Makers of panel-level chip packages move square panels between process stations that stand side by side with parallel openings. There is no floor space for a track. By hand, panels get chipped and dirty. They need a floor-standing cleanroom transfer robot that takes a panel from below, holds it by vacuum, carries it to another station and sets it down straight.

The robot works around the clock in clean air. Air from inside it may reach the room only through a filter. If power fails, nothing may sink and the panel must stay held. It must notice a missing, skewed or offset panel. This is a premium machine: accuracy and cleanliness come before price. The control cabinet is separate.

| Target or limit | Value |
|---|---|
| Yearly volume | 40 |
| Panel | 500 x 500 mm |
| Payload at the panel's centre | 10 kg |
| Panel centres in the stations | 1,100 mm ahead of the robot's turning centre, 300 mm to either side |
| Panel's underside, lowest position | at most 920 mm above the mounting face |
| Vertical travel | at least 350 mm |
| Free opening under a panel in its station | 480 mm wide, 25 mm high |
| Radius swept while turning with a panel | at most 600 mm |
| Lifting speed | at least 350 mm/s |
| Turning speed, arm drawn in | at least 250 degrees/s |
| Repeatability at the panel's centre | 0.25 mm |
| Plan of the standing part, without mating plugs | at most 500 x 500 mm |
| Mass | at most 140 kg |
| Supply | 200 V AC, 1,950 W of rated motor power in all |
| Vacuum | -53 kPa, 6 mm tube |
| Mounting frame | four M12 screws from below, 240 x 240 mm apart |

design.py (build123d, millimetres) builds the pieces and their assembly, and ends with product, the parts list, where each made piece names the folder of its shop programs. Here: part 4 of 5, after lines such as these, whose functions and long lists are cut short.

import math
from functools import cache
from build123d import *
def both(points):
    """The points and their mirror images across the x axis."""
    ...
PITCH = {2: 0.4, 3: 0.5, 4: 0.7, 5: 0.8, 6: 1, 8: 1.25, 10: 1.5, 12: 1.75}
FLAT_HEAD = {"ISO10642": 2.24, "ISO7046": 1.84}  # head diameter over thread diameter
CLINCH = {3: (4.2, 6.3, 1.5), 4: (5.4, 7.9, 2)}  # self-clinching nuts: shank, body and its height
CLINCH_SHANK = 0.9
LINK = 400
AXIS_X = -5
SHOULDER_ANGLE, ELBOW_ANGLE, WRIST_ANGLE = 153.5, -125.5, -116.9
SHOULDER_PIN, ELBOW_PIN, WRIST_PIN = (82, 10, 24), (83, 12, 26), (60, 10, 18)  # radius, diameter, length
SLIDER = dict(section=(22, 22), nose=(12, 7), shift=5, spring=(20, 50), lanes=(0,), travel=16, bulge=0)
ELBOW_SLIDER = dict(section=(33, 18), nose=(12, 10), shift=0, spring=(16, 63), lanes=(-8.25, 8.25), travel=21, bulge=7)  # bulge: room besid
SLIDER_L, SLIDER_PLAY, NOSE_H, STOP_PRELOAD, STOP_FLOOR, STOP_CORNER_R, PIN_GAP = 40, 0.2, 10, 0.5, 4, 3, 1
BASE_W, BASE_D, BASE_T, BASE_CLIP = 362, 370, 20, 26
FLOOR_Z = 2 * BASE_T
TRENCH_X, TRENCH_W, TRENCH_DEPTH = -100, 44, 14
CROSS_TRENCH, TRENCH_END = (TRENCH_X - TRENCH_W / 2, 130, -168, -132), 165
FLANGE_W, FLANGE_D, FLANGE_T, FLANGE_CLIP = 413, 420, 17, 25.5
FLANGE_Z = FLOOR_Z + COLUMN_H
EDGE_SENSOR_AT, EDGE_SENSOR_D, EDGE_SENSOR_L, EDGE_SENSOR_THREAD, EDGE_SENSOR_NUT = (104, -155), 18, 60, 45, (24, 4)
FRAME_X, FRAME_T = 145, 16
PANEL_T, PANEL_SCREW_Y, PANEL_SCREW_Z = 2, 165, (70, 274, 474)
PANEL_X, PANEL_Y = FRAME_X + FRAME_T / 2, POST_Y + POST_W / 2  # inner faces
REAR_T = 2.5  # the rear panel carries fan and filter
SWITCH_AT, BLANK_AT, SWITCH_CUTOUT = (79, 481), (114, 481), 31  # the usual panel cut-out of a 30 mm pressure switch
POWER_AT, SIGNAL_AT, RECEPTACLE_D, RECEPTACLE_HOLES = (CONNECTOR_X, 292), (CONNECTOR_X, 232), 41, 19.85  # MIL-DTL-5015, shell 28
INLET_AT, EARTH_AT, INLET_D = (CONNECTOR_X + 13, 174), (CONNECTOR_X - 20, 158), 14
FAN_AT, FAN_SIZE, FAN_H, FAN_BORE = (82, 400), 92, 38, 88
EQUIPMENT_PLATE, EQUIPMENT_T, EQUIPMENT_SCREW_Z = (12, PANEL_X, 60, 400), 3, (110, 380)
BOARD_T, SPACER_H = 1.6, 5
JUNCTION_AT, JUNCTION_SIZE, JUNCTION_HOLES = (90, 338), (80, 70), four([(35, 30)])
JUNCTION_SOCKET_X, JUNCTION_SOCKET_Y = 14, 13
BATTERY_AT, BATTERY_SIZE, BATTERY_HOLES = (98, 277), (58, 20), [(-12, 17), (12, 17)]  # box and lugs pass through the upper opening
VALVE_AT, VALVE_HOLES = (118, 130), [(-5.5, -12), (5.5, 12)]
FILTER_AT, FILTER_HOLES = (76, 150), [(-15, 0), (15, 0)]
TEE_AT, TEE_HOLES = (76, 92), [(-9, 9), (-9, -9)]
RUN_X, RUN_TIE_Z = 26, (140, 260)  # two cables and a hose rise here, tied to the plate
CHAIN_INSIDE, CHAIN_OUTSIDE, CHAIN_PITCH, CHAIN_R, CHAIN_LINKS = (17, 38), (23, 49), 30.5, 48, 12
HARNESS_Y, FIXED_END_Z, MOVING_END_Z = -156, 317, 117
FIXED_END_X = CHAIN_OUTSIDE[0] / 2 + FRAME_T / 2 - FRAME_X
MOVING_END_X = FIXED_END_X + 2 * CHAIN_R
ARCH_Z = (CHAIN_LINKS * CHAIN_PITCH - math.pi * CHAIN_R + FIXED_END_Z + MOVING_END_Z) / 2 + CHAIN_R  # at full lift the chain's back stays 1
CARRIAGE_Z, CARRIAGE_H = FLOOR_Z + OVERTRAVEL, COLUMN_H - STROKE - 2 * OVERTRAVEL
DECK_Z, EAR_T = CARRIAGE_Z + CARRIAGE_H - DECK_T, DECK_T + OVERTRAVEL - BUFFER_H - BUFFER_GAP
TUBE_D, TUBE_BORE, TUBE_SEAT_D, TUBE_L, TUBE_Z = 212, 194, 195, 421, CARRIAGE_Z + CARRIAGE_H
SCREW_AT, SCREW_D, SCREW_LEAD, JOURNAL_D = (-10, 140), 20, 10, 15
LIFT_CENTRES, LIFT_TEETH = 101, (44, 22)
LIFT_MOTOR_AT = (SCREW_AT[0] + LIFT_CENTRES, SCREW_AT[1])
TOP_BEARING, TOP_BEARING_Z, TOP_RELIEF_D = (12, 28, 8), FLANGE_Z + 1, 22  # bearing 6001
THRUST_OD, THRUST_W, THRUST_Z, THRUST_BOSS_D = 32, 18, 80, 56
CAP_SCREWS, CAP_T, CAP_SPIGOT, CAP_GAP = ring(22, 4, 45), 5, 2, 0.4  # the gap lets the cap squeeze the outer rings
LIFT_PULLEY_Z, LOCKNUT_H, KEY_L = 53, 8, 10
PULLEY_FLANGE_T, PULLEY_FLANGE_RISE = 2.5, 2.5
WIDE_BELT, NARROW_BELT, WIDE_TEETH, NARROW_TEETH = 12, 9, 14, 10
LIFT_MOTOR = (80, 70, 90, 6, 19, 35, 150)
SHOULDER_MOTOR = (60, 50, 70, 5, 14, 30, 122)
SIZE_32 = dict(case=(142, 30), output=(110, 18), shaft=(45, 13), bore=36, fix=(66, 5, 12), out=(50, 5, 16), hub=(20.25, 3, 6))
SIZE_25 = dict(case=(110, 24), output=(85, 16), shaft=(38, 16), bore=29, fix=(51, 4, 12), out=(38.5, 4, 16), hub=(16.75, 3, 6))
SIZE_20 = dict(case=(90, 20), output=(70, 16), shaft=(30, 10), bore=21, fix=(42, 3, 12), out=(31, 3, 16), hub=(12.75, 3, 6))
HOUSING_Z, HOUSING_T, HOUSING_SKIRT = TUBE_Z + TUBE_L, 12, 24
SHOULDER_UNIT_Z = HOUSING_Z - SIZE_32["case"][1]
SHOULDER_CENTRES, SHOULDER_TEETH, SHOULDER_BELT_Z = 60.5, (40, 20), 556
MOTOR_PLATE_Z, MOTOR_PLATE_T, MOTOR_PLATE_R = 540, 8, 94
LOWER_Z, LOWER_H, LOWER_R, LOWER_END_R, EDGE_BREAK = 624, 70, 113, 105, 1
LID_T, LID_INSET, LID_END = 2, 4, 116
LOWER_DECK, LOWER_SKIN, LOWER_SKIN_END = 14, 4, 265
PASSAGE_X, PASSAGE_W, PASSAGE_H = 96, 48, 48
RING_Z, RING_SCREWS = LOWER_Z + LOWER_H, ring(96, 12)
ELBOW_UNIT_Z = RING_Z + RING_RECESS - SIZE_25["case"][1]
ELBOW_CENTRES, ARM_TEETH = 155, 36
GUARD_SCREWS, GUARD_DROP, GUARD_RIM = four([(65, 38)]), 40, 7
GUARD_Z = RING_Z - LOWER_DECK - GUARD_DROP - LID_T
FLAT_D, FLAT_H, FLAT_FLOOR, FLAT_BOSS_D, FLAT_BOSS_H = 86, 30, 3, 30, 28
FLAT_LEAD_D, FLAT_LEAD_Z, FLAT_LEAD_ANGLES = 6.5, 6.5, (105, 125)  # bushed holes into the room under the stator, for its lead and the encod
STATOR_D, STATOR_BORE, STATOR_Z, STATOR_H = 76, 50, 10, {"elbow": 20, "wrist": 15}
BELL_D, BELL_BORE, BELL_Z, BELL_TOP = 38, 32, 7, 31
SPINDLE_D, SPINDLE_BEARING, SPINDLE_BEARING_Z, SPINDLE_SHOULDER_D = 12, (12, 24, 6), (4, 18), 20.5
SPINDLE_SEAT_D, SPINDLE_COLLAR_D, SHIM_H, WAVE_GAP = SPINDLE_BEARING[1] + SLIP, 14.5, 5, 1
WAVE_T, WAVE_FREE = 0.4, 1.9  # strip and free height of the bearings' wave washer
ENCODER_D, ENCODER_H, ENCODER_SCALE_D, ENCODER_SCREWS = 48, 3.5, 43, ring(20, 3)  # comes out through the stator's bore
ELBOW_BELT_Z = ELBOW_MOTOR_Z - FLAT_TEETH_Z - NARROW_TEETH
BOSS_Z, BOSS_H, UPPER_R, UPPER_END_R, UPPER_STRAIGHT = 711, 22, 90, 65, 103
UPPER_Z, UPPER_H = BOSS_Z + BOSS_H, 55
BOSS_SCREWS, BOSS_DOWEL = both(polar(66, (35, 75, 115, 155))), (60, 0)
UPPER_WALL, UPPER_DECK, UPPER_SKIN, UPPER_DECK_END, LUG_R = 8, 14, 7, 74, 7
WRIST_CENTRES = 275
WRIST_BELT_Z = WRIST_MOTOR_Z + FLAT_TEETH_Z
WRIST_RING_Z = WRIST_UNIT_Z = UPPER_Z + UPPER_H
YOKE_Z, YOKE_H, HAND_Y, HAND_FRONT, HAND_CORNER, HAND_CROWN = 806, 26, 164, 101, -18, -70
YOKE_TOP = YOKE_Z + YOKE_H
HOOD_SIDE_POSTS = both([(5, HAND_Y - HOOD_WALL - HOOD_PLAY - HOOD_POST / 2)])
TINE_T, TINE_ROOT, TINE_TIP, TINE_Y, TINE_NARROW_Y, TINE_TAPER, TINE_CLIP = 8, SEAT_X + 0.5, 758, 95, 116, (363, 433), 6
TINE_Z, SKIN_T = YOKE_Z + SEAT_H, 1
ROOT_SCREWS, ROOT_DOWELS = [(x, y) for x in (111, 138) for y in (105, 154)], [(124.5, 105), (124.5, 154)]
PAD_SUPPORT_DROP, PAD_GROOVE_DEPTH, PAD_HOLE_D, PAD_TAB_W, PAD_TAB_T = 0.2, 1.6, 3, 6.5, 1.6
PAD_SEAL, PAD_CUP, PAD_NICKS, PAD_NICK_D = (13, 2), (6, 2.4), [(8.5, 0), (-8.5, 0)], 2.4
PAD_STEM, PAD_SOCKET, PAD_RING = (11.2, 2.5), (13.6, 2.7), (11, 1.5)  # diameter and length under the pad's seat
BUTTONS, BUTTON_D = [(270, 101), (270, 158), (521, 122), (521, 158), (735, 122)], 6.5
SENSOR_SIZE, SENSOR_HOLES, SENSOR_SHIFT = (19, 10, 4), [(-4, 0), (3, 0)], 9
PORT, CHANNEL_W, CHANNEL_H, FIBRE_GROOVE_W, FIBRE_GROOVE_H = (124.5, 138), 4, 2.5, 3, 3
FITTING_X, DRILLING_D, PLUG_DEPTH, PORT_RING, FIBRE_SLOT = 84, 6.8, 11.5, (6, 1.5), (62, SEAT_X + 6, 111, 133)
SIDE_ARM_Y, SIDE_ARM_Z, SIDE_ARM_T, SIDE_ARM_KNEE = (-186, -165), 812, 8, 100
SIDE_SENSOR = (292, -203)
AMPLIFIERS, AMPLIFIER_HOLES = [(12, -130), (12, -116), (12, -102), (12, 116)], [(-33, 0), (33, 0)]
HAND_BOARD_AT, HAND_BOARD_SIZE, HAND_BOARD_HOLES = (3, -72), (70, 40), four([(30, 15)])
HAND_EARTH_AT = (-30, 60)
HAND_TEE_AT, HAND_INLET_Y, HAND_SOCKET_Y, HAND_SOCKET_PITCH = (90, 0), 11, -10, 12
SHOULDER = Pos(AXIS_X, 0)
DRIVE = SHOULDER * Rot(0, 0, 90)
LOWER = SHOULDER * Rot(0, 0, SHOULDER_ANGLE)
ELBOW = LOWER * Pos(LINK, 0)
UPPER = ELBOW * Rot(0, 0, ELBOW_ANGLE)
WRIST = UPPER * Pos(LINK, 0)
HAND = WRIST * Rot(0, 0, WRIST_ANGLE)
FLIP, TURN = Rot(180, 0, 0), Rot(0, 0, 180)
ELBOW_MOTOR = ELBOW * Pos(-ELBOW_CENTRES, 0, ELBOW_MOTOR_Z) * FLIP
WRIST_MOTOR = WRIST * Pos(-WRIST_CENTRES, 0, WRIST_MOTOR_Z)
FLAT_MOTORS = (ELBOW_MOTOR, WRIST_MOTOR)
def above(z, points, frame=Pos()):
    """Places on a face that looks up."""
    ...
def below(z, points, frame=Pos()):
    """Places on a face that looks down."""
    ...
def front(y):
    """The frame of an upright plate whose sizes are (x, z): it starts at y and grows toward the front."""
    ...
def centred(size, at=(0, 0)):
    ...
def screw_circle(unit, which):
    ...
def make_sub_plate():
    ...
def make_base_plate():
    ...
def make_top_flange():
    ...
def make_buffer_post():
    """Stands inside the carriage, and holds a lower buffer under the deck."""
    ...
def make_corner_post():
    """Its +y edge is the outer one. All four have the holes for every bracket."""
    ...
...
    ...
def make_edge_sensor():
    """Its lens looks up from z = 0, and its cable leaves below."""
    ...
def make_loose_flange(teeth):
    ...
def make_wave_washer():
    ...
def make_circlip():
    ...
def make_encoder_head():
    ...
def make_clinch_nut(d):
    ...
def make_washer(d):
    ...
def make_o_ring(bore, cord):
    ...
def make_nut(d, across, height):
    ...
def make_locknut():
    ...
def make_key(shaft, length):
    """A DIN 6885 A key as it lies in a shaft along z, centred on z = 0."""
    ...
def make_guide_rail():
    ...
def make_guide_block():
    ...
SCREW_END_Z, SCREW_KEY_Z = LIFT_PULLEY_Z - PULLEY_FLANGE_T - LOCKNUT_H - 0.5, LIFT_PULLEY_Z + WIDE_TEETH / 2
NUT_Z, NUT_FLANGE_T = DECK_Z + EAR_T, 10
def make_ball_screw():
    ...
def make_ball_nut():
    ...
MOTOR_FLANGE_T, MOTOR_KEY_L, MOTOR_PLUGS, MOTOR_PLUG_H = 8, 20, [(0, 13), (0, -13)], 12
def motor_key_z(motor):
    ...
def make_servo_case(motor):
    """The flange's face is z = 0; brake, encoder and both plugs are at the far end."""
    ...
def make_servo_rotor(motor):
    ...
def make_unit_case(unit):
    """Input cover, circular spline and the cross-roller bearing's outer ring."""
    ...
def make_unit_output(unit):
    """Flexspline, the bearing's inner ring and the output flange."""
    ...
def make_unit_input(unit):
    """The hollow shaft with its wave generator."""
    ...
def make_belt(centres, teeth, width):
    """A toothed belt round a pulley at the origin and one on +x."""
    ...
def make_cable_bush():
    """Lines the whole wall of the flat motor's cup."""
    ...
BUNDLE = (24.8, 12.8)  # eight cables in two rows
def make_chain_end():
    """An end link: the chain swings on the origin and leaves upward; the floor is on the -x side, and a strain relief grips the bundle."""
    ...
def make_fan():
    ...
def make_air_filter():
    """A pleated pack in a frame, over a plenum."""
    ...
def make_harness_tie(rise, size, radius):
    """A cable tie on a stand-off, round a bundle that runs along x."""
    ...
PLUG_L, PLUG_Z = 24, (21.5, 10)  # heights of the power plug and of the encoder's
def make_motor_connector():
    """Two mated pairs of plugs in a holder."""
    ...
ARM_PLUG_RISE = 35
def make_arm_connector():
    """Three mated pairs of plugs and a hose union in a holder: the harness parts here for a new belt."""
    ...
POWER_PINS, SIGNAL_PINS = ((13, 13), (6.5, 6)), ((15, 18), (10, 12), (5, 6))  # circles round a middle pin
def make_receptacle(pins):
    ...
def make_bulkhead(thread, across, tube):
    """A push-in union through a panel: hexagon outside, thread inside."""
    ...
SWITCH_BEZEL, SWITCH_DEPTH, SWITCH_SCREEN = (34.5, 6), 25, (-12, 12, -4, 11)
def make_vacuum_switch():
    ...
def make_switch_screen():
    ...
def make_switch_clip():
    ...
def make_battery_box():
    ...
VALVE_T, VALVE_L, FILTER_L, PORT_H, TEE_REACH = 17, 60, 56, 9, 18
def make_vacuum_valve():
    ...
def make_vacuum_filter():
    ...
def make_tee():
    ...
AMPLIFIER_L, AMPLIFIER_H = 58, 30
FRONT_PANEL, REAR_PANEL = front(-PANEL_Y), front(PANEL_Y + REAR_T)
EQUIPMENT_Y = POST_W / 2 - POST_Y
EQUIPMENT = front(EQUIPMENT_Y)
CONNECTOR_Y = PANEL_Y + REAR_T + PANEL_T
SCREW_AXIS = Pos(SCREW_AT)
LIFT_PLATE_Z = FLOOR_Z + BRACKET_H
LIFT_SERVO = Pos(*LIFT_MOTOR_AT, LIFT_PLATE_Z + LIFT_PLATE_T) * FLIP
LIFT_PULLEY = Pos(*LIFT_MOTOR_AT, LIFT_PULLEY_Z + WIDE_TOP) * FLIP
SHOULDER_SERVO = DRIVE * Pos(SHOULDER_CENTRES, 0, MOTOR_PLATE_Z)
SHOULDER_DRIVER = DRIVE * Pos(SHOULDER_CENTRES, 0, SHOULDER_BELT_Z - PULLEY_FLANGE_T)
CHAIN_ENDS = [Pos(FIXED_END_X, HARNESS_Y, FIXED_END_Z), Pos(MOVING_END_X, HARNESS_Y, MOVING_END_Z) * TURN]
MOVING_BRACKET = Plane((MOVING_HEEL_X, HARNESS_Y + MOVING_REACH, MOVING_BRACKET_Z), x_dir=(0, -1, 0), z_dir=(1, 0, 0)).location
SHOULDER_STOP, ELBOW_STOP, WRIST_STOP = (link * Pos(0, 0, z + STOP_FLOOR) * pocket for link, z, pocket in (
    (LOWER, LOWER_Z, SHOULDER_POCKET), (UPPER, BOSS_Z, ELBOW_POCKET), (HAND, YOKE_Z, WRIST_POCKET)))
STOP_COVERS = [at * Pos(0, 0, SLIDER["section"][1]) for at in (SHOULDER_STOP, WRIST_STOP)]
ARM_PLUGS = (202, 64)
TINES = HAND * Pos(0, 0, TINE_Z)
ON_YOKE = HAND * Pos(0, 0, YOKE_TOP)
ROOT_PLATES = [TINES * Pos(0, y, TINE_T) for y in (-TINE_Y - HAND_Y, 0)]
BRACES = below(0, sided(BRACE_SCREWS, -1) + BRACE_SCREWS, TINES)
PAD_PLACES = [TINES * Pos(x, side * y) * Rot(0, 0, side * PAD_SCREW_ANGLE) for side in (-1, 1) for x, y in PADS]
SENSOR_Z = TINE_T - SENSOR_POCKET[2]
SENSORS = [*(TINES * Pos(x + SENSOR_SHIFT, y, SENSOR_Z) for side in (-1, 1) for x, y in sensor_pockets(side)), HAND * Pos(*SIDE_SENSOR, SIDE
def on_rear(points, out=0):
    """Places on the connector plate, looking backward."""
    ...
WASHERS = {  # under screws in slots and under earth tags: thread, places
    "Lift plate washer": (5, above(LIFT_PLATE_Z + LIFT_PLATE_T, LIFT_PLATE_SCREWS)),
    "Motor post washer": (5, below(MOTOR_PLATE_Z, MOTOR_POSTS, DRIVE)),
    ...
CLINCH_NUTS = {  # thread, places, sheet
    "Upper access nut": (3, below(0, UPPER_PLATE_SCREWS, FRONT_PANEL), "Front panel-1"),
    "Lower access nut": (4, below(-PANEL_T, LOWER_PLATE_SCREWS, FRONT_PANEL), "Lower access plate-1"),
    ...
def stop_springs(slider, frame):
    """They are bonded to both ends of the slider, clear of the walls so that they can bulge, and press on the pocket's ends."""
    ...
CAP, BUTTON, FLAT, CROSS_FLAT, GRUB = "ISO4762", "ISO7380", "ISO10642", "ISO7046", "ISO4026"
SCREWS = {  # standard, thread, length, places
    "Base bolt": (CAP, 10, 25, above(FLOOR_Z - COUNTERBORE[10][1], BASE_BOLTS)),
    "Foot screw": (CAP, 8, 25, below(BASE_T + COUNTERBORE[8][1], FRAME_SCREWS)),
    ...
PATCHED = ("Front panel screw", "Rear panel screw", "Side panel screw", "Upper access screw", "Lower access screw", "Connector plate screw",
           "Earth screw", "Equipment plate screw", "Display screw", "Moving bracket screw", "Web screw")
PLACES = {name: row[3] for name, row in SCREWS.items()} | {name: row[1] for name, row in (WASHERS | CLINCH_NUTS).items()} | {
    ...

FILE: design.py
    "Elbow stop spring": stop_springs(ELBOW_SLIDER, ELBOW_STOP),
    "Stop cover": STOP_COVERS,
    "Guard spacer": above(GUARD_Z + LID_T, GUARD_SCREWS, ELBOW),
    "Arm pulley flange": [*(motor * Pos(0, 0, ROTOR_TOP) for motor in FLAT_MOTORS), WRIST * Pos(0, 0, WRIST_BELT_Z) * FLIP],
    "Motor connector": [LOWER * Pos(178, -57, RING_Z - LOWER_SKIN) * FLIP, UPPER * Pos(50, 66, UPPER_Z + UPPER_DECK)],
    "Junction spacer": above(0, EQUIPMENT_HOLES["board"], EQUIPMENT),
    "Spindle bearing": [motor * Pos(0, 0, z) for motor in FLAT_MOTORS for z in SPINDLE_BEARING_Z],
    "Cable bush": [at for motor in FLAT_MOTORS for at in radial(FLAT_D / 2, FLAT_LEAD_Z, FLAT_LEAD_ANGLES, motor)],
    "Cover post": [ON_YOKE * Pos(at) * Rot(0, 0, 90 * (at in HOOD_SIDE_POSTS)) for at in HOOD_POSTS],
    "Tine dowel": above(TINE_Z - 7, both(ROOT_DOWELS), HAND),
    "Port ring": above(-PORT_RING[1] * RING_SQUEEZE / 2, both([PORT]), TINES),
    "Root plate": ROOT_PLATES,
    "Brace washer": BRACES,
    "Pad ring": [at * Pos(0, 0, PAD_Z - PAD_SOCKET[1] + 1.1) for at in PAD_PLACES],
    "Suction pad": [at * Pos(0, 0, PAD_Z) for at in PAD_PLACES],
    "Pad seal": [at * Pos(0, 0, PAD_Z + PAD_H - PAD_GROOVE_DEPTH + PAD_SEAL[1] / 2) for at in PAD_PLACES],
    "Rest button": above(TINE_T, sided(BUTTONS, -1) + BUTTONS, TINES),
    "Fibre sensor": SENSORS,
    "Amplifier": above(0, AMPLIFIERS, ON_YOKE),
    "Hand spacer": above(0, HAND_HOLES["board"], ON_YOKE),
    "Elbow fitting": [ON_YOKE * Pos(FITTING_X, side * PORT[1]) * Rot(0, 0, 90 + 90 * side) for side in (-1, 1)],
}


def washers(name):
    return [at * make_washer(WASHERS[name][0]) for at in PLACES[name]]


def clinch_nuts(name):
    return [at * make_clinch_nut(CLINCH_NUTS[name][0]) for at in PLACES[name]]


def screws(name):
    *size, places = SCREWS[name]
    return [at * make_screw(*size) for at in places]


# ---------------------------------------------------------------- harness
def point(frame, x, y, z):
    return (frame * Pos(x, y, z)).position


def way(body, frame, *corners):
    """Corners of a cable's way on one body."""
    return [(body, point(frame, *c)) for c in corners]


def lane(corners, across, u, v):
    """One cable's corners in a bundle: u lanes along across, v lanes square to it, as seen at the start."""
    ways = [(b[1] - a[1]).normalized() for a, b in zip(corners, corners[1:])]
    shift = (Vector(across) * u + ways[0].cross(Vector(across)) * v) * LANE
    out = [(corners[0][0], corners[0][1] + shift)]
    for (body, at), into, onward in zip(corners[1:], ways, ways[1:]):
        mitre = shift.dot(onward) / (1 + into.dot(onward))
        out.append((body, at + shift - into * mitre))
        shift -= (into + onward) * mitre
    return out + [(corners[-1][0], corners[-1][1] + shift)]


def cable(d, finish, corners):
    """Bends each corner to a little over three diameters.

    Two corners on no body are the chain's rolling loop: a half circle of the chain's radius, which stays where it lies with the lift down"""
    ways = [(b[1] - a[1]).normalized() for a, b in zip(corners, corners[1:])]
    through = [(*corners[0], ways[0])]
    for (body, at), into, onward in zip(corners[1:], ways, ways[1:]):
        reach = 3.3 * d * math.tan(math.radians(into.get_angle(onward)) / 2)
        if body:
            through += [(body, at - into * reach, into), (body, at + onward * reach, onward)] if reach > 1 else [(body, at, onward)]
        else:
            radius = abs(at.X - FIXED_END_X - CHAIN_R)
            centre = at + (onward - into) * radius
            turns = [math.radians(a) for a in ((0, 45) if into.Z > 0.5 else (0, 45, 90))]
            through += [("frame", centre + (into * math.sin(t) - onward * math.cos(t)) * radius, into * math.cos(t) + onward * math.sin(t)) for t in turns]
    through.append((*corners[-1], ways[-1]))
    return {"d": d, "finish": finish, "through": [[body, [round(v, 2) for v in at], [round(v, 3) for v in heading]] for body, at, heading in through]}


LANE, WORLD = 6, Pos()
POWER, SIGNAL, EARTH, AIR, FIBRE = "black rubber", "dark grey plastic", "#8fb43a plastic", "#7fb2e0 plastic", "black plastic"
FAN_LEADS = ("red plastic", "black plastic", "yellow plastic")  # 24 V, return and stall signal
RISER_Y, TRENCH_Z, NOTCH_Z, PASSAGE_Z, FLAT_RUN_Z, TUB_Z, HAND_RUN_Z = 147, FLOOR_Z - 7.5, CARRIAGE_Z + 13, 661, 629.5, 766, 40
FRONT_RUN_Y, HAND_RUN_Y, ARM_RUN_Z = CROSS_TRENCH[2] + 8, HARNESS_Y + 1.5 * LANE, RING_Z - LOWER_SKIN - ARM_PLUG_RISE
PLUG_Y, FLOOR_RUN_Z = CONNECTOR_Y - 16, UPPER_Z + UPPER_SKIN + 8
TRENCH_WAY = way("frame", WORLD, (TRENCH_X, RISER_Y, 300), (TRENCH_X, RISER_Y, TRENCH_Z), (TRENCH_X, HARNESS_Y, TRENCH_Z), (TRENCH_X, HARNESS_Y, 90))
CHAIN_WAY = (way("frame", WORLD, (FIXED_END_X, HARNESS_Y, 250), (FIXED_END_X, HARNESS_Y, FIXED_END_Z)) + way(None, WORLD, (FIXED_END_X, HARNESS_Y, ARCH_Z), (MOVING_END_X, HARNESS_Y, ARCH_Z))
             + way("carriage", WORLD, (MOVING_END_X, HARNESS_Y, MOVING_END_Z), (MOVING_END_X, HARNESS_Y, NOTCH_Z), (AXIS_X, 0, NOTCH_Z), (AXIS_X, 0, TUBE_Z + 30)))
LOWER_WAY = way("lower link", LOWER, (0, 0, SHOULDER_BELT_Z - 8), (0, 0, PASSAGE_Z), (140, 0, PASSAGE_Z), (166, ARM_PLUGS[1], ARM_RUN_Z), (ARM_PLUGS[0] - PLUG_L / 2, ARM_PLUGS[1], ARM_RUN_Z))
ELBOW_WAY = way("lower link", LOWER, (ARM_PLUGS[0] + PLUG_L / 2, ARM_PLUGS[1], ARM_RUN_Z), (290, ARM_PLUGS[1], ARM_RUN_Z))
UPPER_WAY = way("upper link", UPPER, (0, 0, ELBOW_SLEEVE_Z), (0, 0, TUB_Z), (0, 52, TUB_Z), (122, 59, TUB_Z), (160, 57, TUB_Z), (215, 42, FLOOR_RUN_Z), (330, LANE / 2, FLOOR_RUN_Z), (LINK, LANE / 2, FLOOR_RUN_Z), (LINK, LANE / 2, 774))
HAND_WAY = way("hand", ON_YOKE, (0, 0, 0), (0, 0, HAND_RUN_Z), (0, -60, HAND_RUN_Z))
LOWER_ACROSS, UPPER_ACROSS = point(LOWER, 0, 1, 0) - LOWER.position, point(UPPER, -1, 0, 0) - UPPER.position


def from_receptacle(at, u, v):
    """From the back of a receptacle down into the trench, and up at its front end."""
    corners = lane(TRENCH_WAY, (1, 0, 0), u, v)
    top = corners[0][1]
    return way("frame", WORLD, (at[0] + 4 * u, PLUG_Y, at[1] + LANE * v), (top.X, top.Y, at[1] + LANE * v)) + corners[1:]


def through_chain(u, v):
    """Four lanes lie across the chain, and two in the plane of its bend."""
    return lane(CHAIN_WAY, (0, 1, 0), u, v)


def through_elbow(u, v):
    """From the arm connector, side by side under the guard, and up the sleeve."""
    aside = LANE * (2 * u + v)
    x, y = (aside, -LANE) if abs(aside) < LANE else (0.7 * aside, 0)
    return lane(ELBOW_WAY, LOWER_ACROSS, u, v) + way("lower link", ELBOW, (-45, ARM_PLUGS[1] + aside, FLAT_RUN_Z), (aside, ARM_PLUGS[1] + aside, FLAT_RUN_Z), (x, y, FLAT_RUN_Z), (x, y, 665))


def tie(corners, k, along, floor, size, radius):
    """The place and the sizes of a tie that holds a level run of the bundle, that far past corner k."""
    start, onward = corners[k][1], (corners[k + 1][1] - corners[k][1]).normalized()
    at = start + onward * along
    return Plane((at.X, at.Y, floor), x_dir=(onward.X, onward.Y, 0), z_dir=(0, 0, at.Z - floor)).location, (round(abs(at.Z - floor), 1), size, radius)


# each joint twists only the length between the ties or strain reliefs on its two sides
HAND_LANE, SQUARE = lane(UPPER_WAY, UPPER_ACROSS, -0.5, 0), (BUNDLE[1], BUNDLE[1])
TIES = {**{f"{name} run tie": (Plane((RUN_X, EQUIPMENT_Y, z), x_dir=(0, 0, 1), z_dir=(0, -1, 0)).location, (PORT_H, (BUNDLE[0] - LANE, 7), 3)) for name, z in zip(("Lower", "Upper"), RUN_TIE_Z)},
        "Shoulder tie": tie(lane(LOWER_WAY, LOWER_ACROSS, -0.5, 0), 1, 115, LOWER_Z + PASSAGE_H, (BUNDLE[0] - LANE, BUNDLE[1]), 3),
        "Elbow tie": tie(ELBOW_WAY, 0, 26, RING_Z - LOWER_SKIN, SQUARE, 3),
        "Boss tie": tie(UPPER_WAY, 1, 28, ELBOW_SLEEVE_Z, SQUARE, 3),
        "Wrist tie": tie(HAND_LANE, 5, 22, UPPER_Z + UPPER_SKIN, SQUARE, 6),
        "Hand tie": tie(HAND_WAY, 1, 40, YOKE_TOP, (BUNDLE[1], 7), 3)}


def placed_tie(name):
    at, sizes = TIES[name]
    return at * make_harness_tie(*sizes)


def tag(body, washer, x, y, k=0):
    """The end of an earth lead, beside a screw's head."""
    return way(body, PLACES[washer][k], (x, y, 2))


def harness():
    cables = []
    lift_plug_z, shoulder_plug_z = LIFT_SERVO.position.Z + LIFT_MOTOR[6] + MOTOR_PLUG_H, MOTOR_PLATE_Z - SHOULDER_MOTOR[6] - MOTOR_PLUG_H
    elbow_plugs, wrist_plugs = PLACES["Motor connector"]
    for k, (finish, at, v, inside) in enumerate(((POWER, POWER_AT, 0.5, (STATOR_D + STATOR_BORE) / 4), (SIGNAL, SIGNAL_AT, -0.5, ENCODER_D / 2))):
        (x, y), plug, z = LIFT_MOTOR_AT, MOTOR_PLUGS[k][1], PLUG_Z[k]
        cables.append(cable(5, finish, way("frame", WORLD, (at[0] + 12, PLUG_Y, at[1]), (-62 + LANE * v, RISER_Y, at[1]), (-62 + LANE * v, 173 + LANE * v, 112), (38, 173 + LANE * v, 112),
                                           (38, y + plug, lift_plug_z + 25), (x, y + plug, lift_plug_z + 25), (x, y + plug, lift_plug_z))))
        shoulder, elbow, wrist = (from_receptacle(at, u, v) + through_chain(u, v) for u in (-1.5, -0.5, 0.5))
        turn = shoulder[-1][1]
        cables.append(cable(5, finish, shoulder[:-1] + way("carriage", WORLD, (turn.X, turn.Y, 300)) + way("carriage", DRIVE, (SHOULDER_CENTRES, plug, 360), (SHOULDER_CENTRES, plug, shoulder_plug_z))))
        cables.append(cable(5, finish, elbow + lane(LOWER_WAY, LOWER_ACROSS, -1.5, v)[:3] + way("lower link", elbow_plugs, (-29 - 4 * k, 0, z), (-PLUG_L / 2, 0, z))))
        cables.append(cable(5, finish, wrist + lane(LOWER_WAY, LOWER_ACROSS, 0.5, v)))
        cables.append(cable(5, finish, through_elbow(0.5, v) + lane(UPPER_WAY, UPPER_ACROSS, 0.5, v)[:2] + way("upper link", UPPER, (-LANE / 2, 42, TUB_Z + LANE * v))
                            + way("upper link", wrist_plugs, (-53, 0, z), (-PLUG_L / 2, 0, z))))
        for body, plugs, motor in zip(("lower link", "upper link"), PLACES["Motor connector"], FLAT_MOTORS):
            cables.append(cable(5, finish, way(body, plugs, (PLUG_L / 2, 0, z)) + way(body, motor * Rot(0, 0, FLAT_LEAD_ANGLES[k]), (62, 0, FLAT_LEAD_Z), (inside, 0, FLAT_LEAD_Z))))
    for k, finish in enumerate(FAN_LEADS):
        x, z = 2 * k, SIGNAL_AT[1] - 8 - 2 * k
        cables.append(cable(1.6, finish, way("frame", WORLD, (SIGNAL_AT[0] + 10, PLUG_Y, z), (-70 - x, 155, z), (-70 - x, 176, 106 - x), (43 + x, 176, 106 - x), (43 + x, 176, FAN_AT[1] - FAN_SIZE / 2))))
    cables.append(cable(CHAIN_OUTSIDE[0], "black plastic", way("frame", CHAIN_ENDS[0], (0, 0, 1)) + CHAIN_WAY[2:4] + way("carriage", CHAIN_ENDS[1], (0, 0, 1))))

    # earth: pin to stud to frame, each flat motor's core to its housing and link, and on from the upper link to the hand
    stud = (EARTH_AT[0], CONNECTOR_Y - 12, EARTH_AT[1])
    cables.append(cable(2.5, EARTH, way("frame", WORLD, (POWER_AT[0] - 12, PLUG_Y, POWER_AT[1]), (EARTH_AT[0] - 10, 158, POWER_AT[1]), (EARTH_AT[0] - 10, 158, EARTH_AT[1]), stud)))
    cables.append(cable(2.5, EARTH, way("frame", WORLD, stud, (-128, 168, EARTH_AT[1] + 12), (-128, 168, 255)) + way("frame", Pos(PLACES["Frame earth washer"][0].position), (2, 0, -4))))
    cables.append(cable(2, EARTH, way("lower link", elbow_plugs, (8, -4, PLUG_Z[0]), (12, -30, PLUG_Z[0])) + tag("lower link", "Elbow motor washer", 0, 4, 1)))
    cables.append(cable(2, EARTH, way("upper link", wrist_plugs, (8, -4, PLUG_Z[0]), (-4, -16, 9), (0, -58, 9)) + tag("upper link", "Wrist motor washer", -4, 0, 1)))
    cables.append(cable(2, EARTH, tag("upper link", "Wrist motor washer", 4, 0) + lane(UPPER_WAY, UPPER_ACROSS, 0.2, 0)[5:] + way("hand", ON_YOKE, (0, 4.5, 0), (0, 4.5, 18), (HAND_EARTH_AT[0], 36, 10))
                        + tag("hand", "Hand earth washer", 0, -4)))

    def out_to_hand(d, finish, v, start, end):
        """Along the cross trench and through the chain to the arm connector, and on from there."""
        x, z = TRENCH_X + 27 - LANE * v, TRENCH_Z - LANE * v
        drop = start[-1][1]
        cables.append(cable(d, finish, start + way("frame", WORLD, (drop.X, drop.Y, z), (x, HAND_RUN_Y, z), (x, HAND_RUN_Y, 90)) + through_chain(1.5, v) + lane(LOWER_WAY, LOWER_ACROSS, -0.5, v)))
        cables.append(cable(d, finish, through_elbow(-0.5, v) + lane(UPPER_WAY, UPPER_ACROSS, -0.5, v) + lane(HAND_WAY, point(ON_YOKE, -1, 0, 0) - ON_YOKE.position, v, 0)[:2] + end))

    # in the column: control cable, board, valve, switch and battery
    board_y, port_y = EQUIPMENT_Y - SPACER_H - BOARD_T - 3, EQUIPMENT_Y - PORT_H
    left, right, bottom, top = centred(JUNCTION_SIZE, JUNCTION_AT)
    x, z = RUN_X - LANE, TRENCH_Z + LANE / 2
    cables.append(cable(5, SIGNAL, from_receptacle(SIGNAL_AT, 1.5, 0.5)[:3] + way("frame", WORLD, (TRENCH_X + 1.5 * LANE, FRONT_RUN_Y, z), (x, FRONT_RUN_Y, z), (x, board_y, 110),
                                                                                 (x, board_y, JUNCTION_AT[1] + JUNCTION_SOCKET_Y), (left, board_y, JUNCTION_AT[1] + JUNCTION_SOCKET_Y))))
    cables.append(cable(3, SIGNAL, way("frame", WORLD, (JUNCTION_AT[0] + JUNCTION_SOCKET_X, board_y, bottom), (JUNCTION_AT[0] + JUNCTION_SOCKET_X, board_y, bottom - 6), (VALVE_AT[0], -170, bottom - 14), (VALVE_AT[0], -166, 170), (VALVE_AT[0], -166, VALVE_AT[1] + 8))))
    cables.append(cable(2, SIGNAL, way("frame", WORLD, (JUNCTION_AT[0] - JUNCTION_SOCKET_X, board_y, bottom), (JUNCTION_AT[0] - JUNCTION_SOCKET_X, board_y, BATTERY_AT[1] + BATTERY_SIZE[1] / 2))))
    back = SWITCH_DEPTH - PANEL_Y
    cables.append(cable(3, SIGNAL, way("frame", WORLD, (JUNCTION_AT[0], board_y, top), (JUNCTION_AT[0], board_y, 410), (JUNCTION_AT[0], back + 18, SWITCH_AT[1] - 8), (JUNCTION_AT[0], back, SWITCH_AT[1] - 8))))
    cables.append(cable(3, SIGNAL, way("frame", WORLD, (EDGE_SENSOR_AT[0], board_y, top), (EDGE_SENSOR_AT[0], board_y, 410), (*EDGE_SENSOR_AT, 530), (*EDGE_SENSOR_AT, FLANGE_Z + FLANGE_T - EDGE_SENSOR_L))))
    # vacuum: inlet, valve, filter, tee to the switch, and on to the hand
    x, z = TRENCH_X + 1.5 * LANE, TRENCH_Z - LANE / 2
    cables.append(cable(6, AIR, way("frame", WORLD, (INLET_AT[0], PLUG_Y, INLET_AT[1]), (INLET_AT[0], RISER_Y + LANE / 2, INLET_AT[1]), (x, RISER_Y + LANE / 2, z), (x, FRONT_RUN_Y, z),
                                    (VALVE_AT[0], FRONT_RUN_Y, z), (VALVE_AT[0], port_y, 80), (VALVE_AT[0], port_y, VALVE_AT[1] - VALVE_L / 2))))
    cables.append(cable(6, AIR, way("frame", WORLD, (VALVE_AT[0], port_y, VALVE_AT[1] + VALVE_L / 2), (VALVE_AT[0], port_y, 204), (FILTER_AT[0], port_y, 204), (FILTER_AT[0], port_y, FILTER_AT[1] + FILTER_L / 2))))
    cables.append(cable(6, AIR, way("frame", WORLD, (FILTER_AT[0], port_y, FILTER_AT[1] - FILTER_L / 2), (TEE_AT[0], port_y, TEE_AT[1] + TEE_REACH))))
    x = RUN_X + LANE
    cables.append(cable(6, AIR, way("frame", WORLD, (TEE_AT[0] - TEE_REACH, port_y, TEE_AT[1]), (x, port_y, TEE_AT[1]), (x, port_y, 280), (x, -162, 320), (x, -162, 400),
                                    (SWITCH_AT[0], back + 24, 450), (SWITCH_AT[0], back + 24, SWITCH_AT[1]), (SWITCH_AT[0], back + 4, SWITCH_AT[1]))))
    x = HAND_TEE_AT[0]
    out_to_hand(6, AIR, 0.5, way("frame", WORLD, (TEE_AT[0], port_y, TEE_AT[1] - TEE_REACH)),
                way("hand", ON_YOKE, (-LANE / 2, -70, HAND_RUN_Z), (45, -70, HAND_RUN_Z), (45, 0, PORT_H), (x - TEE_REACH, 0, PORT_H)))
    for side in (1, -1):
        cables.append(cable(6, AIR, way("hand", ON_YOKE, (x, side * TEE_REACH, PORT_H), (x, side * 76, PORT_H), (FITTING_X, side * 108, PORT_H), (FITTING_X, side * (PORT[1] - 15), PORT_H))))
    # the hand's board, its amplifiers and their fibres
    x, y = HAND_BOARD_AT
    plug_z = SPACER_H + BOARD_T + 6
    out_to_hand(5, SIGNAL, -0.5, way("frame", WORLD, *((at, board_y, JUNCTION_AT[1] - JUNCTION_SOCKET_Y) for at in (left, RUN_X))),
                way("hand", ON_YOKE, (x, y + HAND_INLET_Y, HAND_RUN_Z), (x, y + HAND_INLET_Y, plug_z)))
    for k, (ax, ay) in enumerate(AMPLIFIERS):
        at = x + HAND_SOCKET_PITCH * (k - 1.5)
        cables.append(cable(3, SIGNAL, way("hand", ON_YOKE, (at, y + HAND_SOCKET_Y, plug_z), (at, y + HAND_SOCKET_Y, 46 + 3 * k), (at, ay, 46 + 3 * k), (at, ay, AMPLIFIER_H))))
    face, entry_z, groove_z, lens_z = AMPLIFIERS[0][0] + AMPLIFIER_L / 2, YOKE_TOP + 22, TINE_Z + SKIN_T + FIBRE_GROOVE_H / 2 - 0.2, TINE_Z + SENSOR_Z + 2
    for (x, y), (_, ay) in zip(sensor_pockets(-1) + sensor_pockets(1), AMPLIFIERS[1:]):
        cables.append(cable(2, FIBRE, way("hand", HAND, (x - 0.5, y, lens_z), (x - 10, y, lens_z), (x - 19, y, groove_z), (78, y, groove_z), (72, y, entry_z), (52, ay, entry_z), (face, ay, entry_z))))
    groove = [(x, SIDE_ARM_Y[1] - 2, SIDE_ARM_Z + z) for x, z in SIDE_FIBRE]
    cables.append(cable(2, FIBRE, way("hand", HAND, (SIDE_SENSOR[0], SIDE_SENSOR[1] + SENSOR_SIZE[0] / 2, groove[0][2]), *groove, (groove[-1][0], AMPLIFIERS[0][1], groove[-1][2]), (52, AMPLIFIERS[0][1], entry_z), (face, AMPLIFIERS[0][1], entry_z))))
    return cables


# ---------------------------------------------------------------- helpers for the product's description
def copies(*names):
    """Every copy of the named pieces; a name that ends in a number is that one copy."""
    return [c for n in names for c in ([n] if n[-1].isdigit() else [f"{n}-{k + 1}" for k in range(len(PLACES.get(n, [n])))])]


def some(name, *numbers):
    return [f"{name}-{k}" for k in numbers]


def half(name, which):
    """The first or the second half of a piece's copies."""
    count = len(PLACES[name]) // 2
    return copies(name)[which * count:(which + 1) * count]


def heading(frame, x=0, y=0, z=0):
    return [round(v, 4) for v in point(frame, x, y, z) - frame.position]


def put(names, way=(0, 0, 1), travel=120):
    return {"put": names if isinstance(names, list) else [names] if names[0] == "@" else copies(names), "from": list(way), "travel": travel}


def drive_in(name, chosen=None):
    """Steps that drive a set of screws home, one for each direction."""
    steps = {}
    for copy, at in zip(copies(name), PLACES[name]):
        if chosen is None or copy in chosen:
            steps.setdefault(tuple(heading(at, z=1)), []).append(copy)
    return [put(names, way, SCREWS[name][2] + 12) for way, names in steps.items()]


def group(name, *steps):
    return {"group": name, "steps": [s for step in steps for s in (step if isinstance(step, list) else [step])]}


def threads(d, places, depth, male=False, pitch=None):
    return [{"male": male, "d": d, "pitch": pitch or PITCH[d], "from": list(at.position), "to": list(point(at, 0, 0, -depth))} for at in places]


def made(folder, material="aluminium 6061-T6", finish="aluminium"):
    return {"folder": folder, "material": material, "finish": finish}


def bought(name, grams, finish="steel", material="steel", **more):
    return {"bought": name, "grams": grams, "finish": finish, "material": material, **more}


def screw_entry(name, standard, d, length, _):
    """The screws of the strain-wave units, guide blocks and deck are black, of class 12.9; all others are A2-70."""
    if standard == CROSS_FLAT:
        sunk = (FLAT_HEAD[standard] - 1) * d / 2
        return bought(f"countersunk cross-recess screw ISO 7046 M{d}x{length}, A2", 0.5, "stainless steel", "stainless steel", threads=threads(d, above(-sunk, [(0, 0)]), length - sunk, True))
    return {"bought": f"{standard} M{d}x{length}" + ", with nylon patch" * (name in PATCHED), "finish": "blackened steel" if name.split()[-2] in ("unit", "output", "pulley", "Block", "Deck") else "stainless steel"}


def clinch_entry(d, sheet):
    """A clinch nut is harder than its sheet: plain steel in the aluminium bracket, precipitation-hardened in stainless panels."""
    if sheet == "Moving harness bracket-1":
        return {"bought": f"CLINCH M{d}"}
    high = CLINCH[d][2]
    return bought(f"self-clinching nut M{d} for stainless sheet, hardened stainless A286, type SP", {3: 0.3, 4: 0.6}[d], "stainless steel", "hardened stainless steel",
                  threads=threads(d, above(high, [(0, 0)]), high + CLINCH_SHANK))


def unit_entries(joint, unit, name, grams):
    top = unit["case"][1] + unit["output"][1]
    return {f"{joint} unit case": bought(name, 0.5 * grams),
            f"{joint} unit output": bought(name, 0.38 * grams, threads=threads(unit["out"][1], above(top, screw_circle(unit, "out")), 10)),
            f"{joint} wave generator": bought(name, 0.12 * grams, threads=threads(3, below(-unit["shaft"][1], screw_circle(unit, "hub")), 8))}


def hinge(name, on, moves, frame, z, **more):
    return {"name": name, "type": "hinge", "on": on, "moves": moves, "at": [frame.position.X, frame.position.Y, z], "axis": [0, 0, 1], **more}


def flat_motor_steps(k, joint, frame):
    """Builds the flat motor of the elbow (1) or the wrist (2)."""
    up, down = heading(frame, z=1), heading(frame, z=-1)
    bearing = lambda n: [f"Spindle bearing outer-{n}", f"Spindle bearing inner-{n}"]
    return group(f"{joint} motor", put(f"Flat motor housing-{k}"),
                 group(f"{joint} spindle", put(f"Rotor spindle-{k}"), put(bearing(2 * k - 1), up), put(f"Bearing spacer-{k}", up), put(bearing(2 * k), up)), put(f"@{joint} spindle", up),
                 put(f"Wave washer-{k}", up), put(f"Circlip-{k}", up), put(f"Rotor shim-{k}", up), put(f"{joint} stator", up), put(f"Encoder head-{k}", up), drive_in("Encoder screw", half("Encoder screw", k - 1)),
                 [put([bush], heading(frame * Rot(0, 0, angle), x=1), 20) for bush, angle in zip(half("Cable bush", k - 1), FLAT_LEAD_ANGLES)],
                 group(f"{joint} rotor", put(f"Rotor pulley-{k}"), put(f"Arm pulley flange-{k}", up), put(f"{joint} magnets", down), put(f"Encoder scale-{k}", down)), put(f"@{joint} rotor", up),
                 put(f"Rotor washer-{k}", up), drive_in("Rotor screw", [f"Rotor screw-{k}"]))


def flat_motor_joins(k, joint):
    housing, rotor, spindle = f"Flat motor housing-{k}", f"Rotor pulley-{k}", f"Rotor spindle-{k}"
    return [[f"{joint} stator-1", housing, "glue"], [f"{joint} magnets-1", rotor, "glue"], [f"Encoder scale-{k}", rotor, "glue"], [f"Arm pulley flange-{k}", rotor, "glue"],
            [f"Rotor screw-{k}", spindle, "glue"], [f"Circlip-{k}", housing, "snap"], *([c, housing, "press"] for c in half("Cable bush", k - 1)),
            *([f"Spindle bearing inner-{n}", spindle, "press"] for n in (2 * k - 1, 2 * k))]


def flat_motor_case(k, joint):
    return [f"Flat motor housing-{k}", f"{joint} stator-1", f"Encoder head-{k}", *half("Encoder screw", k - 1), *some("Spindle bearing outer", 2 * k - 1, 2 * k), f"Wave washer-{k}", f"Circlip-{k}",
            *half("Cable bush", k - 1), f"Motor connector-{k}", *copies(f"{joint} motor washer", f"{joint} motor screw", f"{joint} belt")]


def flat_motor_rotor(k, joint):
    return [*(f"{name}-{k}" for name in ("Rotor pulley", "Arm pulley flange", "Rotor spindle", "Bearing spacer", "Rotor shim", "Rotor washer", "Rotor screw", "Encoder scale")),
            f"{joint} magnets-1", *some("Spindle bearing inner", 2 * k - 1, 2 * k)]


def stop_parts(k):
    """The cushioned stop of the shoulder (0) or the wrist (1)."""
    return [c for name in ("Stop slider", "Stop spring", "Stop cover", "Stop cover screw") for c in half(name, k)]


def cushion_steps(slider, springs, frame):
    """The springs are bonded on, and slider and springs go into their pocket as one."""
    count = len(springs) // 2
    return [group(slider, put(slider), put(springs[:count], heading(frame, y=1)), put(springs[count:], heading(frame, y=-1))), put(f"@{slider}")]


def stop_steps(k):
    return [*cushion_steps(f"Stop slider-{k + 1}", half("Stop spring", k), PLACES["Stop slider"][k]), put(half("Stop cover", k)), *drive_in("Stop cover screw", half("Stop cover screw", k))]


def guide_group(k, spine_name):
    """The dowels are pressed into the cheek at the bench, so that no press force goes through the blocks' balls."""
    inward, outward = (2 * k - 1, 0, 0), (1 - 2 * k, 0, 0)
    return group(spine_name, put(spine_name), put([f"Guide rail-{k + 1}", *half("Guide block", k)], inward), drive_in("Rail screw", half("Rail screw", k)),
                 group(f"{spine_name} cheek", put(f"Carriage cheek-{k + 1}"), put(half("Block dowel", k), outward, 30)),
                 put(f"@{spine_name} cheek", inward), drive_in("Block screw", half("Block screw", k)))


def tine_steps(k, side, sensors):
    name = f"{side} tine"
    return [group(name, put(name), put(f"{side} top skin"), put(some("Fibre sensor", *sensors)), drive_in("Sensor screw", some("Sensor screw", *(2 * n - m for n in sensors for m in (0, 1)))),
                  put(f"Bottom skin-{k + 1}", DOWN), put(half("Root plate", k)), put(half("Brace washer", k), DOWN), drive_in("Brace screw", half("Brace screw", k)),
                  put(half("Pad ring", k)), put(half("Suction pad", k)), drive_in("Pad screw", half("Pad screw", k)), put(half("Pad seal", k)),
                  put(half("Rest button", k)), drive_in("Button screw", half("Button screw", k))),
            put(f"@{name}")]


def pose(lift, reach, turn=0):
    """Joint values with the wrist that far ahead of the shoulder and the fork pointing along that line."""
    fold = math.degrees(math.acos(reach / (2 * LINK)))
    return {"lift": lift, "shoulder": round(270 + turn - fold - SHOULDER_ANGLE, 1), "elbow": round(2 * fold - 360 - ELBOW_ANGLE, 1), "wrist": round(-fold - WRIST_ANGLE, 1)}


UP, DOWN, AHEAD, BEHIND = (0, 0, 1), (0, 0, -1), (0, -1, 0), (0, 1, 0)
GLUE_GAP = 0.04

if __name__ == "__main__":
    assembly = Compound(children=[
        Pos(0, 0, 0) * make_sub_plate(),  # Sub plate-1
        Pos(0, 0, BASE_T) * make_base_plate(),  # Base plate-1
        Pos(0, 0, FLANGE_Z) * make_top_flange(),  # Top flange-1
        *[at * make_corner_post() for at in PLACES["Corner post"]],  # Corner post
        Pos(FRAME_X, 0, FLOOR_Z) * make_right_spine(),  # Right spine-1
        TURN * Pos(FRAME_X, 0, FLOOR_Z) * make_left_spine(),  # Left spine-1
        *[at * make_dowel(6, 20) for at in PLACES["Spine dowel"]],  # Spine dowel
        *[at * make_dowel(6, 20) for at in PLACES["Bracket dowel"]],  # Bracket dowel
        *[at * make_dowel(6, 20) for at in PLACES["Flange dowel"]],  # Flange dowel
        *[at * make_buffer_post() for at in PLACES["Buffer post"]],  # Buffer post
        *[at * make_buffer() for at in PLACES["Lower buffer"]],  # Lower buffer
        *[at * make_buffer() for at in PLACES["Upper buffer"]],  # Upper buffer
        Pos(*EDGE_SENSOR_AT, FLANGE_Z + FLANGE_T) * make_edge_sensor(),  # Edge sensor-1
        Pos(*EDGE_SENSOR_AT, FLANGE_Z - EDGE_SENSOR_NUT[1]) * make_nut(EDGE_SENSOR_D, *EDGE_SENSOR_NUT),  # Edge sensor nut-1
        FRONT_PANEL * make_front_panel(),  # Front panel-1
        REAR_PANEL * make_rear_panel(),  # Rear panel-1
        *[at * make_side_panel() for at in PLACES["Side panel"]],  # Side panel
        front(-PANEL_Y - PANEL_T) * make_upper_access_plate(),  # Upper access plate-1
        FRONT_PANEL * make_access_frame(),  # Access frame-1
        front(PANEL_T - PANEL_Y) * make_lower_access_plate(),  # Lower access plate-1
        front(CONNECTOR_Y) * make_connector_plate(),  # Connector plate-1
        on_rear([POWER_AT])[0] * make_receptacle(POWER_PINS),  # Power receptacle-1
        on_rear([SIGNAL_AT])[0] * make_receptacle(SIGNAL_PINS),  # Signal receptacle-1
        on_rear([INLET_AT])[0] * make_bulkhead(INLET_D, 17, 6),  # Vacuum inlet-1
        on_rear([INLET_AT], -PANEL_T - 4)[0] * make_nut(INLET_D, 17, 4),  # Inlet nut-1
        REAR_PANEL * Pos(*FAN_AT, REAR_T) * make_fan(),  # Fan-1
        REAR_PANEL * Pos(FAN_AT) * FLIP * make_air_filter(),  # Air filter-1
        on_rear([EARTH_AT], -PANEL_T - 3.2)[0] * make_nut(4, 7, 3.2),  # Earth nut-1
        Plane((DISPLAY_HEEL, -PANEL_Y, 0), x_dir=(-1, 0, 0), z_dir=BEHIND).location * make_display_bracket(),  # Display bracket-1
        FRONT_PANEL * Pos(SWITCH_AT) * make_vacuum_switch(),  # Vacuum switch-1
        FRONT_PANEL * Pos(SWITCH_AT) * make_switch_screen(),  # Switch screen-1

        FRONT_PANEL * Pos(SWITCH_AT) * make_switch_clip(),  # Switch clip-1
        FRONT_PANEL * Pos(*BLANK_AT, -2 * PANEL_T) * make_blank_window(),  # Blank window-1
        front(EQUIPMENT_Y + EQUIPMENT_T) * make_equipment_plate(),  # Equipment plate-1
        *[at * make_ring(3.2, 6, SPACER_H) for at in PLACES["Junction spacer"]],  # Junction spacer
        EQUIPMENT * Pos(*JUNCTION_AT, SPACER_H) * make_junction_board(),  # Junction board-1
        EQUIPMENT * Pos(BATTERY_AT) * make_battery_box(),  # Encoder battery-1
        EQUIPMENT * Pos(VALVE_AT) * make_vacuum_valve(),  # Vacuum valve-1
        EQUIPMENT * Pos(FILTER_AT) * make_vacuum_filter(),  # Vacuum filter-1
        EQUIPMENT * Pos(TEE_AT) * make_tee(),  # Tee-1
        *[at * make_chain_end() for at in CHAIN_ENDS],  # Chain end

        *[at * make_guide_rail() for at in PLACES["Guide rail"]],  # Guide rail
        *[at * make_guide_block() for at in PLACES["Guide block"]],  # Guide block
        Pos(0, 0, FLOOR_Z) * make_lift_bracket(),  # Lift bracket-1
        SCREW_AXIS * Pos(0, 0, THRUST_Z) * make_ring(21.1, THRUST_OD, THRUST_W),  # Thrust bearing outer-1
        SCREW_AXIS * Pos(0, 0, THRUST_Z) * make_ring(JOURNAL_D, 21, THRUST_W),  # Thrust bearing inner-1
        SCREW_AXIS * Pos(0, 0, CAP_Z + CAP_T) * FLIP * make_bearing_cap(),  # Bearing cap-1
        SCREW_AXIS * Pos(0, 0, TOP_BEARING_Z) * make_outer_ring(TOP_BEARING),  # Top bearing outer-1
        SCREW_AXIS * Pos(0, 0, TOP_BEARING_Z) * make_inner_ring(TOP_BEARING),  # Top bearing inner-1
        SCREW_AXIS * make_ball_screw(),  # Ball screw-1
        SCREW_AXIS * Pos(0, 0, NUT_Z) * make_ball_nut(),  # Ball nut-1
        SCREW_AXIS * Pos(0, 0, THRUST_Z - SCREW_SPACER_H) * make_screw_spacer(),  # Screw spacer-1
        SCREW_AXIS * Pos(0, 0, SCREW_KEY_Z) * make_key(JOURNAL_D, KEY_L),  # Screw key-1
        SCREW_AXIS * Pos(0, 0, LIFT_PULLEY_Z - PULLEY_FLANGE_T) * make_screw_pulley(),  # Screw pulley-1
        SCREW_AXIS * Pos(0, 0, LIFT_PULLEY_Z - PULLEY_FLANGE_T - LOCKNUT_H) * make_locknut(),  # Locknut-1
        Pos(0, 0, LIFT_PLATE_Z) * make_lift_motor_plate(),  # Lift motor plate-1
        LIFT_SERVO * make_servo_case(LIFT_MOTOR),  # Lift motor-1
        LIFT_SERVO * make_servo_rotor(LIFT_MOTOR),  # Lift rotor-1
        LIFT_SERVO * Pos(0, 0, motor_key_z(LIFT_MOTOR)) * make_key(LIFT_MOTOR[4], MOTOR_KEY_L),  # Lift key-1
        LIFT_PULLEY * make_lift_motor_pulley(),  # Lift motor pulley-1
        LIFT_PULLEY * Pos(0, 0, WIDE_TOP) * make_loose_flange(LIFT_TEETH[1]),  # Lift pulley flange-1
        SCREW_AXIS * Pos(0, 0, LIFT_PULLEY_Z + 1) * make_belt(LIFT_CENTRES, LIFT_TEETH, WIDE_BELT),  # Lift belt-1

        *[at * make_carriage_cheek() for at in PLACES["Carriage cheek"]],  # Carriage cheek
        *[at * make_dowel(6, 20) for at in PLACES["Block dowel"]],  # Block dowel
        *[at * make_carriage_web() for at in PLACES["Carriage web"]],  # Carriage web
        Pos(0, 0, DECK_Z) * make_carriage_deck(),  # Carriage deck-1
        *[at * make_dowel(6, 20) for at in PLACES["Deck dowel"]],  # Deck dowel
        MOVING_BRACKET * make_moving_harness_bracket(),  # Moving harness bracket-1
        SHOULDER * Pos(0, 0, TUBE_Z) * make_lift_tube(),  # Lift tube-1
        SHOULDER * Pos(0, 0, HOUSING_Z) * make_shoulder_housing(),  # Shoulder housing-1
        *[at * make_dowel(*SHOULDER_PIN[1:]) for at in PLACES["Shoulder stop pin"]],  # Shoulder stop pin
        SHOULDER * Pos(0, 0, SHOULDER_UNIT_Z) * make_unit_case(SIZE_32),  # Shoulder unit case-1
        LOWER * Pos(0, 0, SHOULDER_UNIT_Z) * make_unit_output(SIZE_32),  # Shoulder unit output-1
        DRIVE * Pos(0, 0, SHOULDER_UNIT_Z) * make_unit_input(SIZE_32),  # Shoulder wave generator-1
        DRIVE * Pos(0, 0, SHOULDER_PULLEY_Z) * FLIP * make_shoulder_pulley(),  # Shoulder pulley-1
        DRIVE * Pos(0, 0, SHOULDER_BELT_Z) * FLIP * make_loose_flange(SHOULDER_TEETH[0]),  # Shoulder pulley flange-1
        *[at * make_motor_post() for at in PLACES["Motor post"]],  # Motor post
        DRIVE * Pos(0, 0, MOTOR_PLATE_Z) * make_shoulder_motor_plate(),  # Shoulder motor plate-1
        SHOULDER_SERVO * make_servo_case(SHOULDER_MOTOR),  # Shoulder motor-1
        SHOULDER_SERVO * make_servo_rotor(SHOULDER_MOTOR),  # Shoulder rotor-1
        SHOULDER_SERVO * Pos(0, 0, motor_key_z(SHOULDER_MOTOR)) * make_key(SHOULDER_MOTOR[4], MOTOR_KEY_L),  # Shoulder key-1
        SHOULDER_DRIVER * make_shoulder_motor_pulley(),  # Shoulder motor pulley-1
        DRIVE * Pos(0, 0, SHOULDER_BELT_Z + 1) * make_belt(SHOULDER_CENTRES, SHOULDER_TEETH, WIDE_BELT),  # Shoulder belt-1

        LOWER * Pos(0, 0, LOWER_Z) * make_lower_link(),  # Lower link-1
        LOWER * Pos(0, 0, RING_Z) * make_shoulder_lid(),  # Shoulder lid-1
        LOWER * Pos(0, 0, LOWER_Z + LID_T) * FLIP * make_bottom_cover(),  # Bottom cover-1
        LOWER * Pos(0, 0, SHOULDER_SLEEVE_Z) * make_shoulder_sleeve(),  # Shoulder sleeve-1
        *[at * make_stop_slider() for at in PLACES["Stop slider"]],  # Stop slider
        *[at * make_pin(*SLIDER["spring"]) for at in PLACES["Stop spring"]],  # Stop spring
        *[at * make_stop_cover() for at in STOP_COVERS],  # Stop cover
        ELBOW * Pos(0, 0, RING_Z) * make_elbow_ring(),  # Elbow ring-1
        ELBOW * Pos(ELBOW_PIN[0], 0, BOSS_Z - PIN_GAP) * FLIP * make_dowel(*ELBOW_PIN[1:]),  # Elbow stop pin-1
        ELBOW * Pos(0, 0, ELBOW_UNIT_Z) * make_unit_case(SIZE_25),  # Elbow unit case-1
        UPPER * Pos(0, 0, ELBOW_UNIT_Z) * make_unit_output(SIZE_25),  # Elbow unit output-1
        ELBOW * Pos(0, 0, ELBOW_UNIT_Z) * make_unit_input(SIZE_25),  # Elbow wave generator-1
        ELBOW * Pos(0, 0, ELBOW_PULLEY_Z) * make_elbow_pulley(),  # Elbow pulley-1
        ELBOW * Pos(-ELBOW_CENTRES, 0, ELBOW_BELT_Z + 0.5) * make_belt(ELBOW_CENTRES, (ARM_TEETH, ARM_TEETH), NARROW_BELT),  # Elbow belt-1
        ELBOW * Pos(0, 0, GUARD_Z) * make_pulley_guard(),  # Pulley guard-1
        *[at * make_ring(4.3, 8, GUARD_DROP) for at in PLACES["Guard spacer"]],  # Guard spacer
        LOWER * Pos(*ARM_PLUGS, RING_Z - LOWER_SKIN) * FLIP * make_arm_connector(),  # Arm connector-1

        *[at * make_flat_motor_housing() for at in FLAT_MOTORS],  # Flat motor housing
        *[at * make_rotor_pulley() for at in FLAT_MOTORS],  # Rotor pulley
        *[at * make_rotor_spindle() for at in FLAT_MOTORS],  # Rotor spindle
        *[at * make_loose_flange(ARM_TEETH) for at in PLACES["Arm pulley flange"]],  # Arm pulley flange
        *[at * Pos(0, 0, BEARING_TOP) * make_ring(SPINDLE_D + 0.1, SPINDLE_COLLAR_D, SHIM_H) for at in FLAT_MOTORS],  # Rotor shim
        *[at * Pos(0, 0, ROTOR_TOP) * make_ring(*ROTOR_WASHER) for at in FLAT_MOTORS],  # Rotor washer
        *[at * Pos(0, 0, (BEARING_TOP + CIRCLIP_FACE_Z - WAVE_FREE) / 2) * make_wave_washer() for at in FLAT_MOTORS],  # Wave washer
        *[at * Pos(0, 0, CIRCLIP_FACE_Z) * make_circlip() for at in FLAT_MOTORS],  # Circlip
        *[at * make_outer_ring(SPINDLE_BEARING) for at in PLACES["Spindle bearing"]],  # Spindle bearing outer
        *[at * make_inner_ring(SPINDLE_BEARING) for at in PLACES["Spindle bearing"]],  # Spindle bearing inner
        *[at * Pos(0, 0, BEARING_SPACER_Z) * make_bearing_spacer() for at in FLAT_MOTORS],  # Bearing spacer
        *[at * make_cable_bush() for at in PLACES["Cable bush"]],  # Cable bush
        *[at * make_motor_connector() for at in PLACES["Motor connector"]],  # Motor connector
        *[at * Pos(0, 0, FLAT_FLOOR) * make_encoder_head() for at in FLAT_MOTORS],  # Encoder head
        *[at * Pos(0, 0, BELL_Z) * make_ring(BELL_D + GLUE_GAP, ENCODER_SCALE_D, 2) for at in FLAT_MOTORS],  # Encoder scale
        ELBOW_MOTOR * Pos(0, 0, STATOR_Z) * make_ring(STATOR_BORE, STATOR_D - GLUE_GAP, STATOR_H["elbow"]),  # Elbow stator-1
        ELBOW_MOTOR * Pos(0, 0, STATOR_Z + 1) * make_ring(BELL_D + GLUE_GAP, STATOR_BORE - 1, STATOR_H["elbow"] - 2),  # Elbow magnets-1
        WRIST_MOTOR * Pos(0, 0, STATOR_Z) * make_ring(STATOR_BORE, STATOR_D - GLUE_GAP, STATOR_H["wrist"]),  # Wrist stator-1
        WRIST_MOTOR * Pos(0, 0, STATOR_Z + 1) * make_ring(BELL_D + GLUE_GAP, STATOR_BORE - 1, STATOR_H["wrist"] - 2),  # Wrist magnets-1

        UPPER * Pos(0, 0, BOSS_Z) * make_elbow_boss(),  # Elbow boss-1
        UPPER * Pos(0, 0, ELBOW_SLEEVE_Z) * make_elbow_sleeve(),  # Elbow sleeve-1
        ELBOW_STOP * make_elbow_slider(),  # Elbow slider-1
        *[at * make_pin(*ELBOW_SLIDER["spring"]) for at in PLACES["Elbow stop spring"]],  # Elbow stop spring
        UPPER * Pos(*BOSS_DOWEL, UPPER_Z - 8) * make_dowel(6, 20),  # Boss dowel-1
        UPPER * Pos(0, 0, UPPER_Z) * make_upper_link(),  # Upper link-1
        UPPER * Pos(0, 0, WRIST_RING_Z) * make_upper_lid(),  # Upper lid-1
        WRIST * Pos(0, 0, WRIST_RING_Z) * make_wrist_ring(),  # Wrist ring-1
        WRIST * Pos(-WRIST_PIN[0], 0, YOKE_Z - PIN_GAP) * FLIP * make_dowel(*WRIST_PIN[1:]),  # Wrist stop pin-1
        WRIST * Pos(0, 0, WRIST_UNIT_Z) * make_unit_case(SIZE_20),  # Wrist unit case-1
        HAND * Pos(0, 0, WRIST_UNIT_Z) * make_unit_output(SIZE_20),  # Wrist unit output-1
        WRIST * Pos(0, 0, WRIST_UNIT_Z) * make_unit_input(SIZE_20),  # Wrist wave generator-1
        WRIST * Pos(0, 0, WRIST_PULLEY_Z) * FLIP * make_wrist_pulley(),  # Wrist pulley-1
        WRIST * Pos(-WRIST_CENTRES, 0, WRIST_BELT_Z + 0.5) * make_belt(WRIST_CENTRES, (ARM_TEETH, ARM_TEETH), NARROW_BELT),  # Wrist belt-1

        HAND * Pos(0, 0, YOKE_Z) * make_yoke(),  # Yoke-1
        ON_YOKE * make_wrist_sleeve(),  # Wrist sleeve-1
        ON_YOKE * make_wrist_cover(),  # Wrist cover-1
        *[at * make_cover_post() for at in PLACES["Cover post"]],  # Cover post
        *[at * make_dowel(4, 12) for at in PLACES["Tine dowel"]],  # Tine dowel
        *[at * make_o_ring(*PORT_RING) for at in PLACES["Port ring"]],  # Port ring
        TINES * make_left_tine(),  # Left tine-1
        TINES * make_right_tine(),  # Right tine-1
        TINES * make_top_skin(-1),  # Left top skin-1
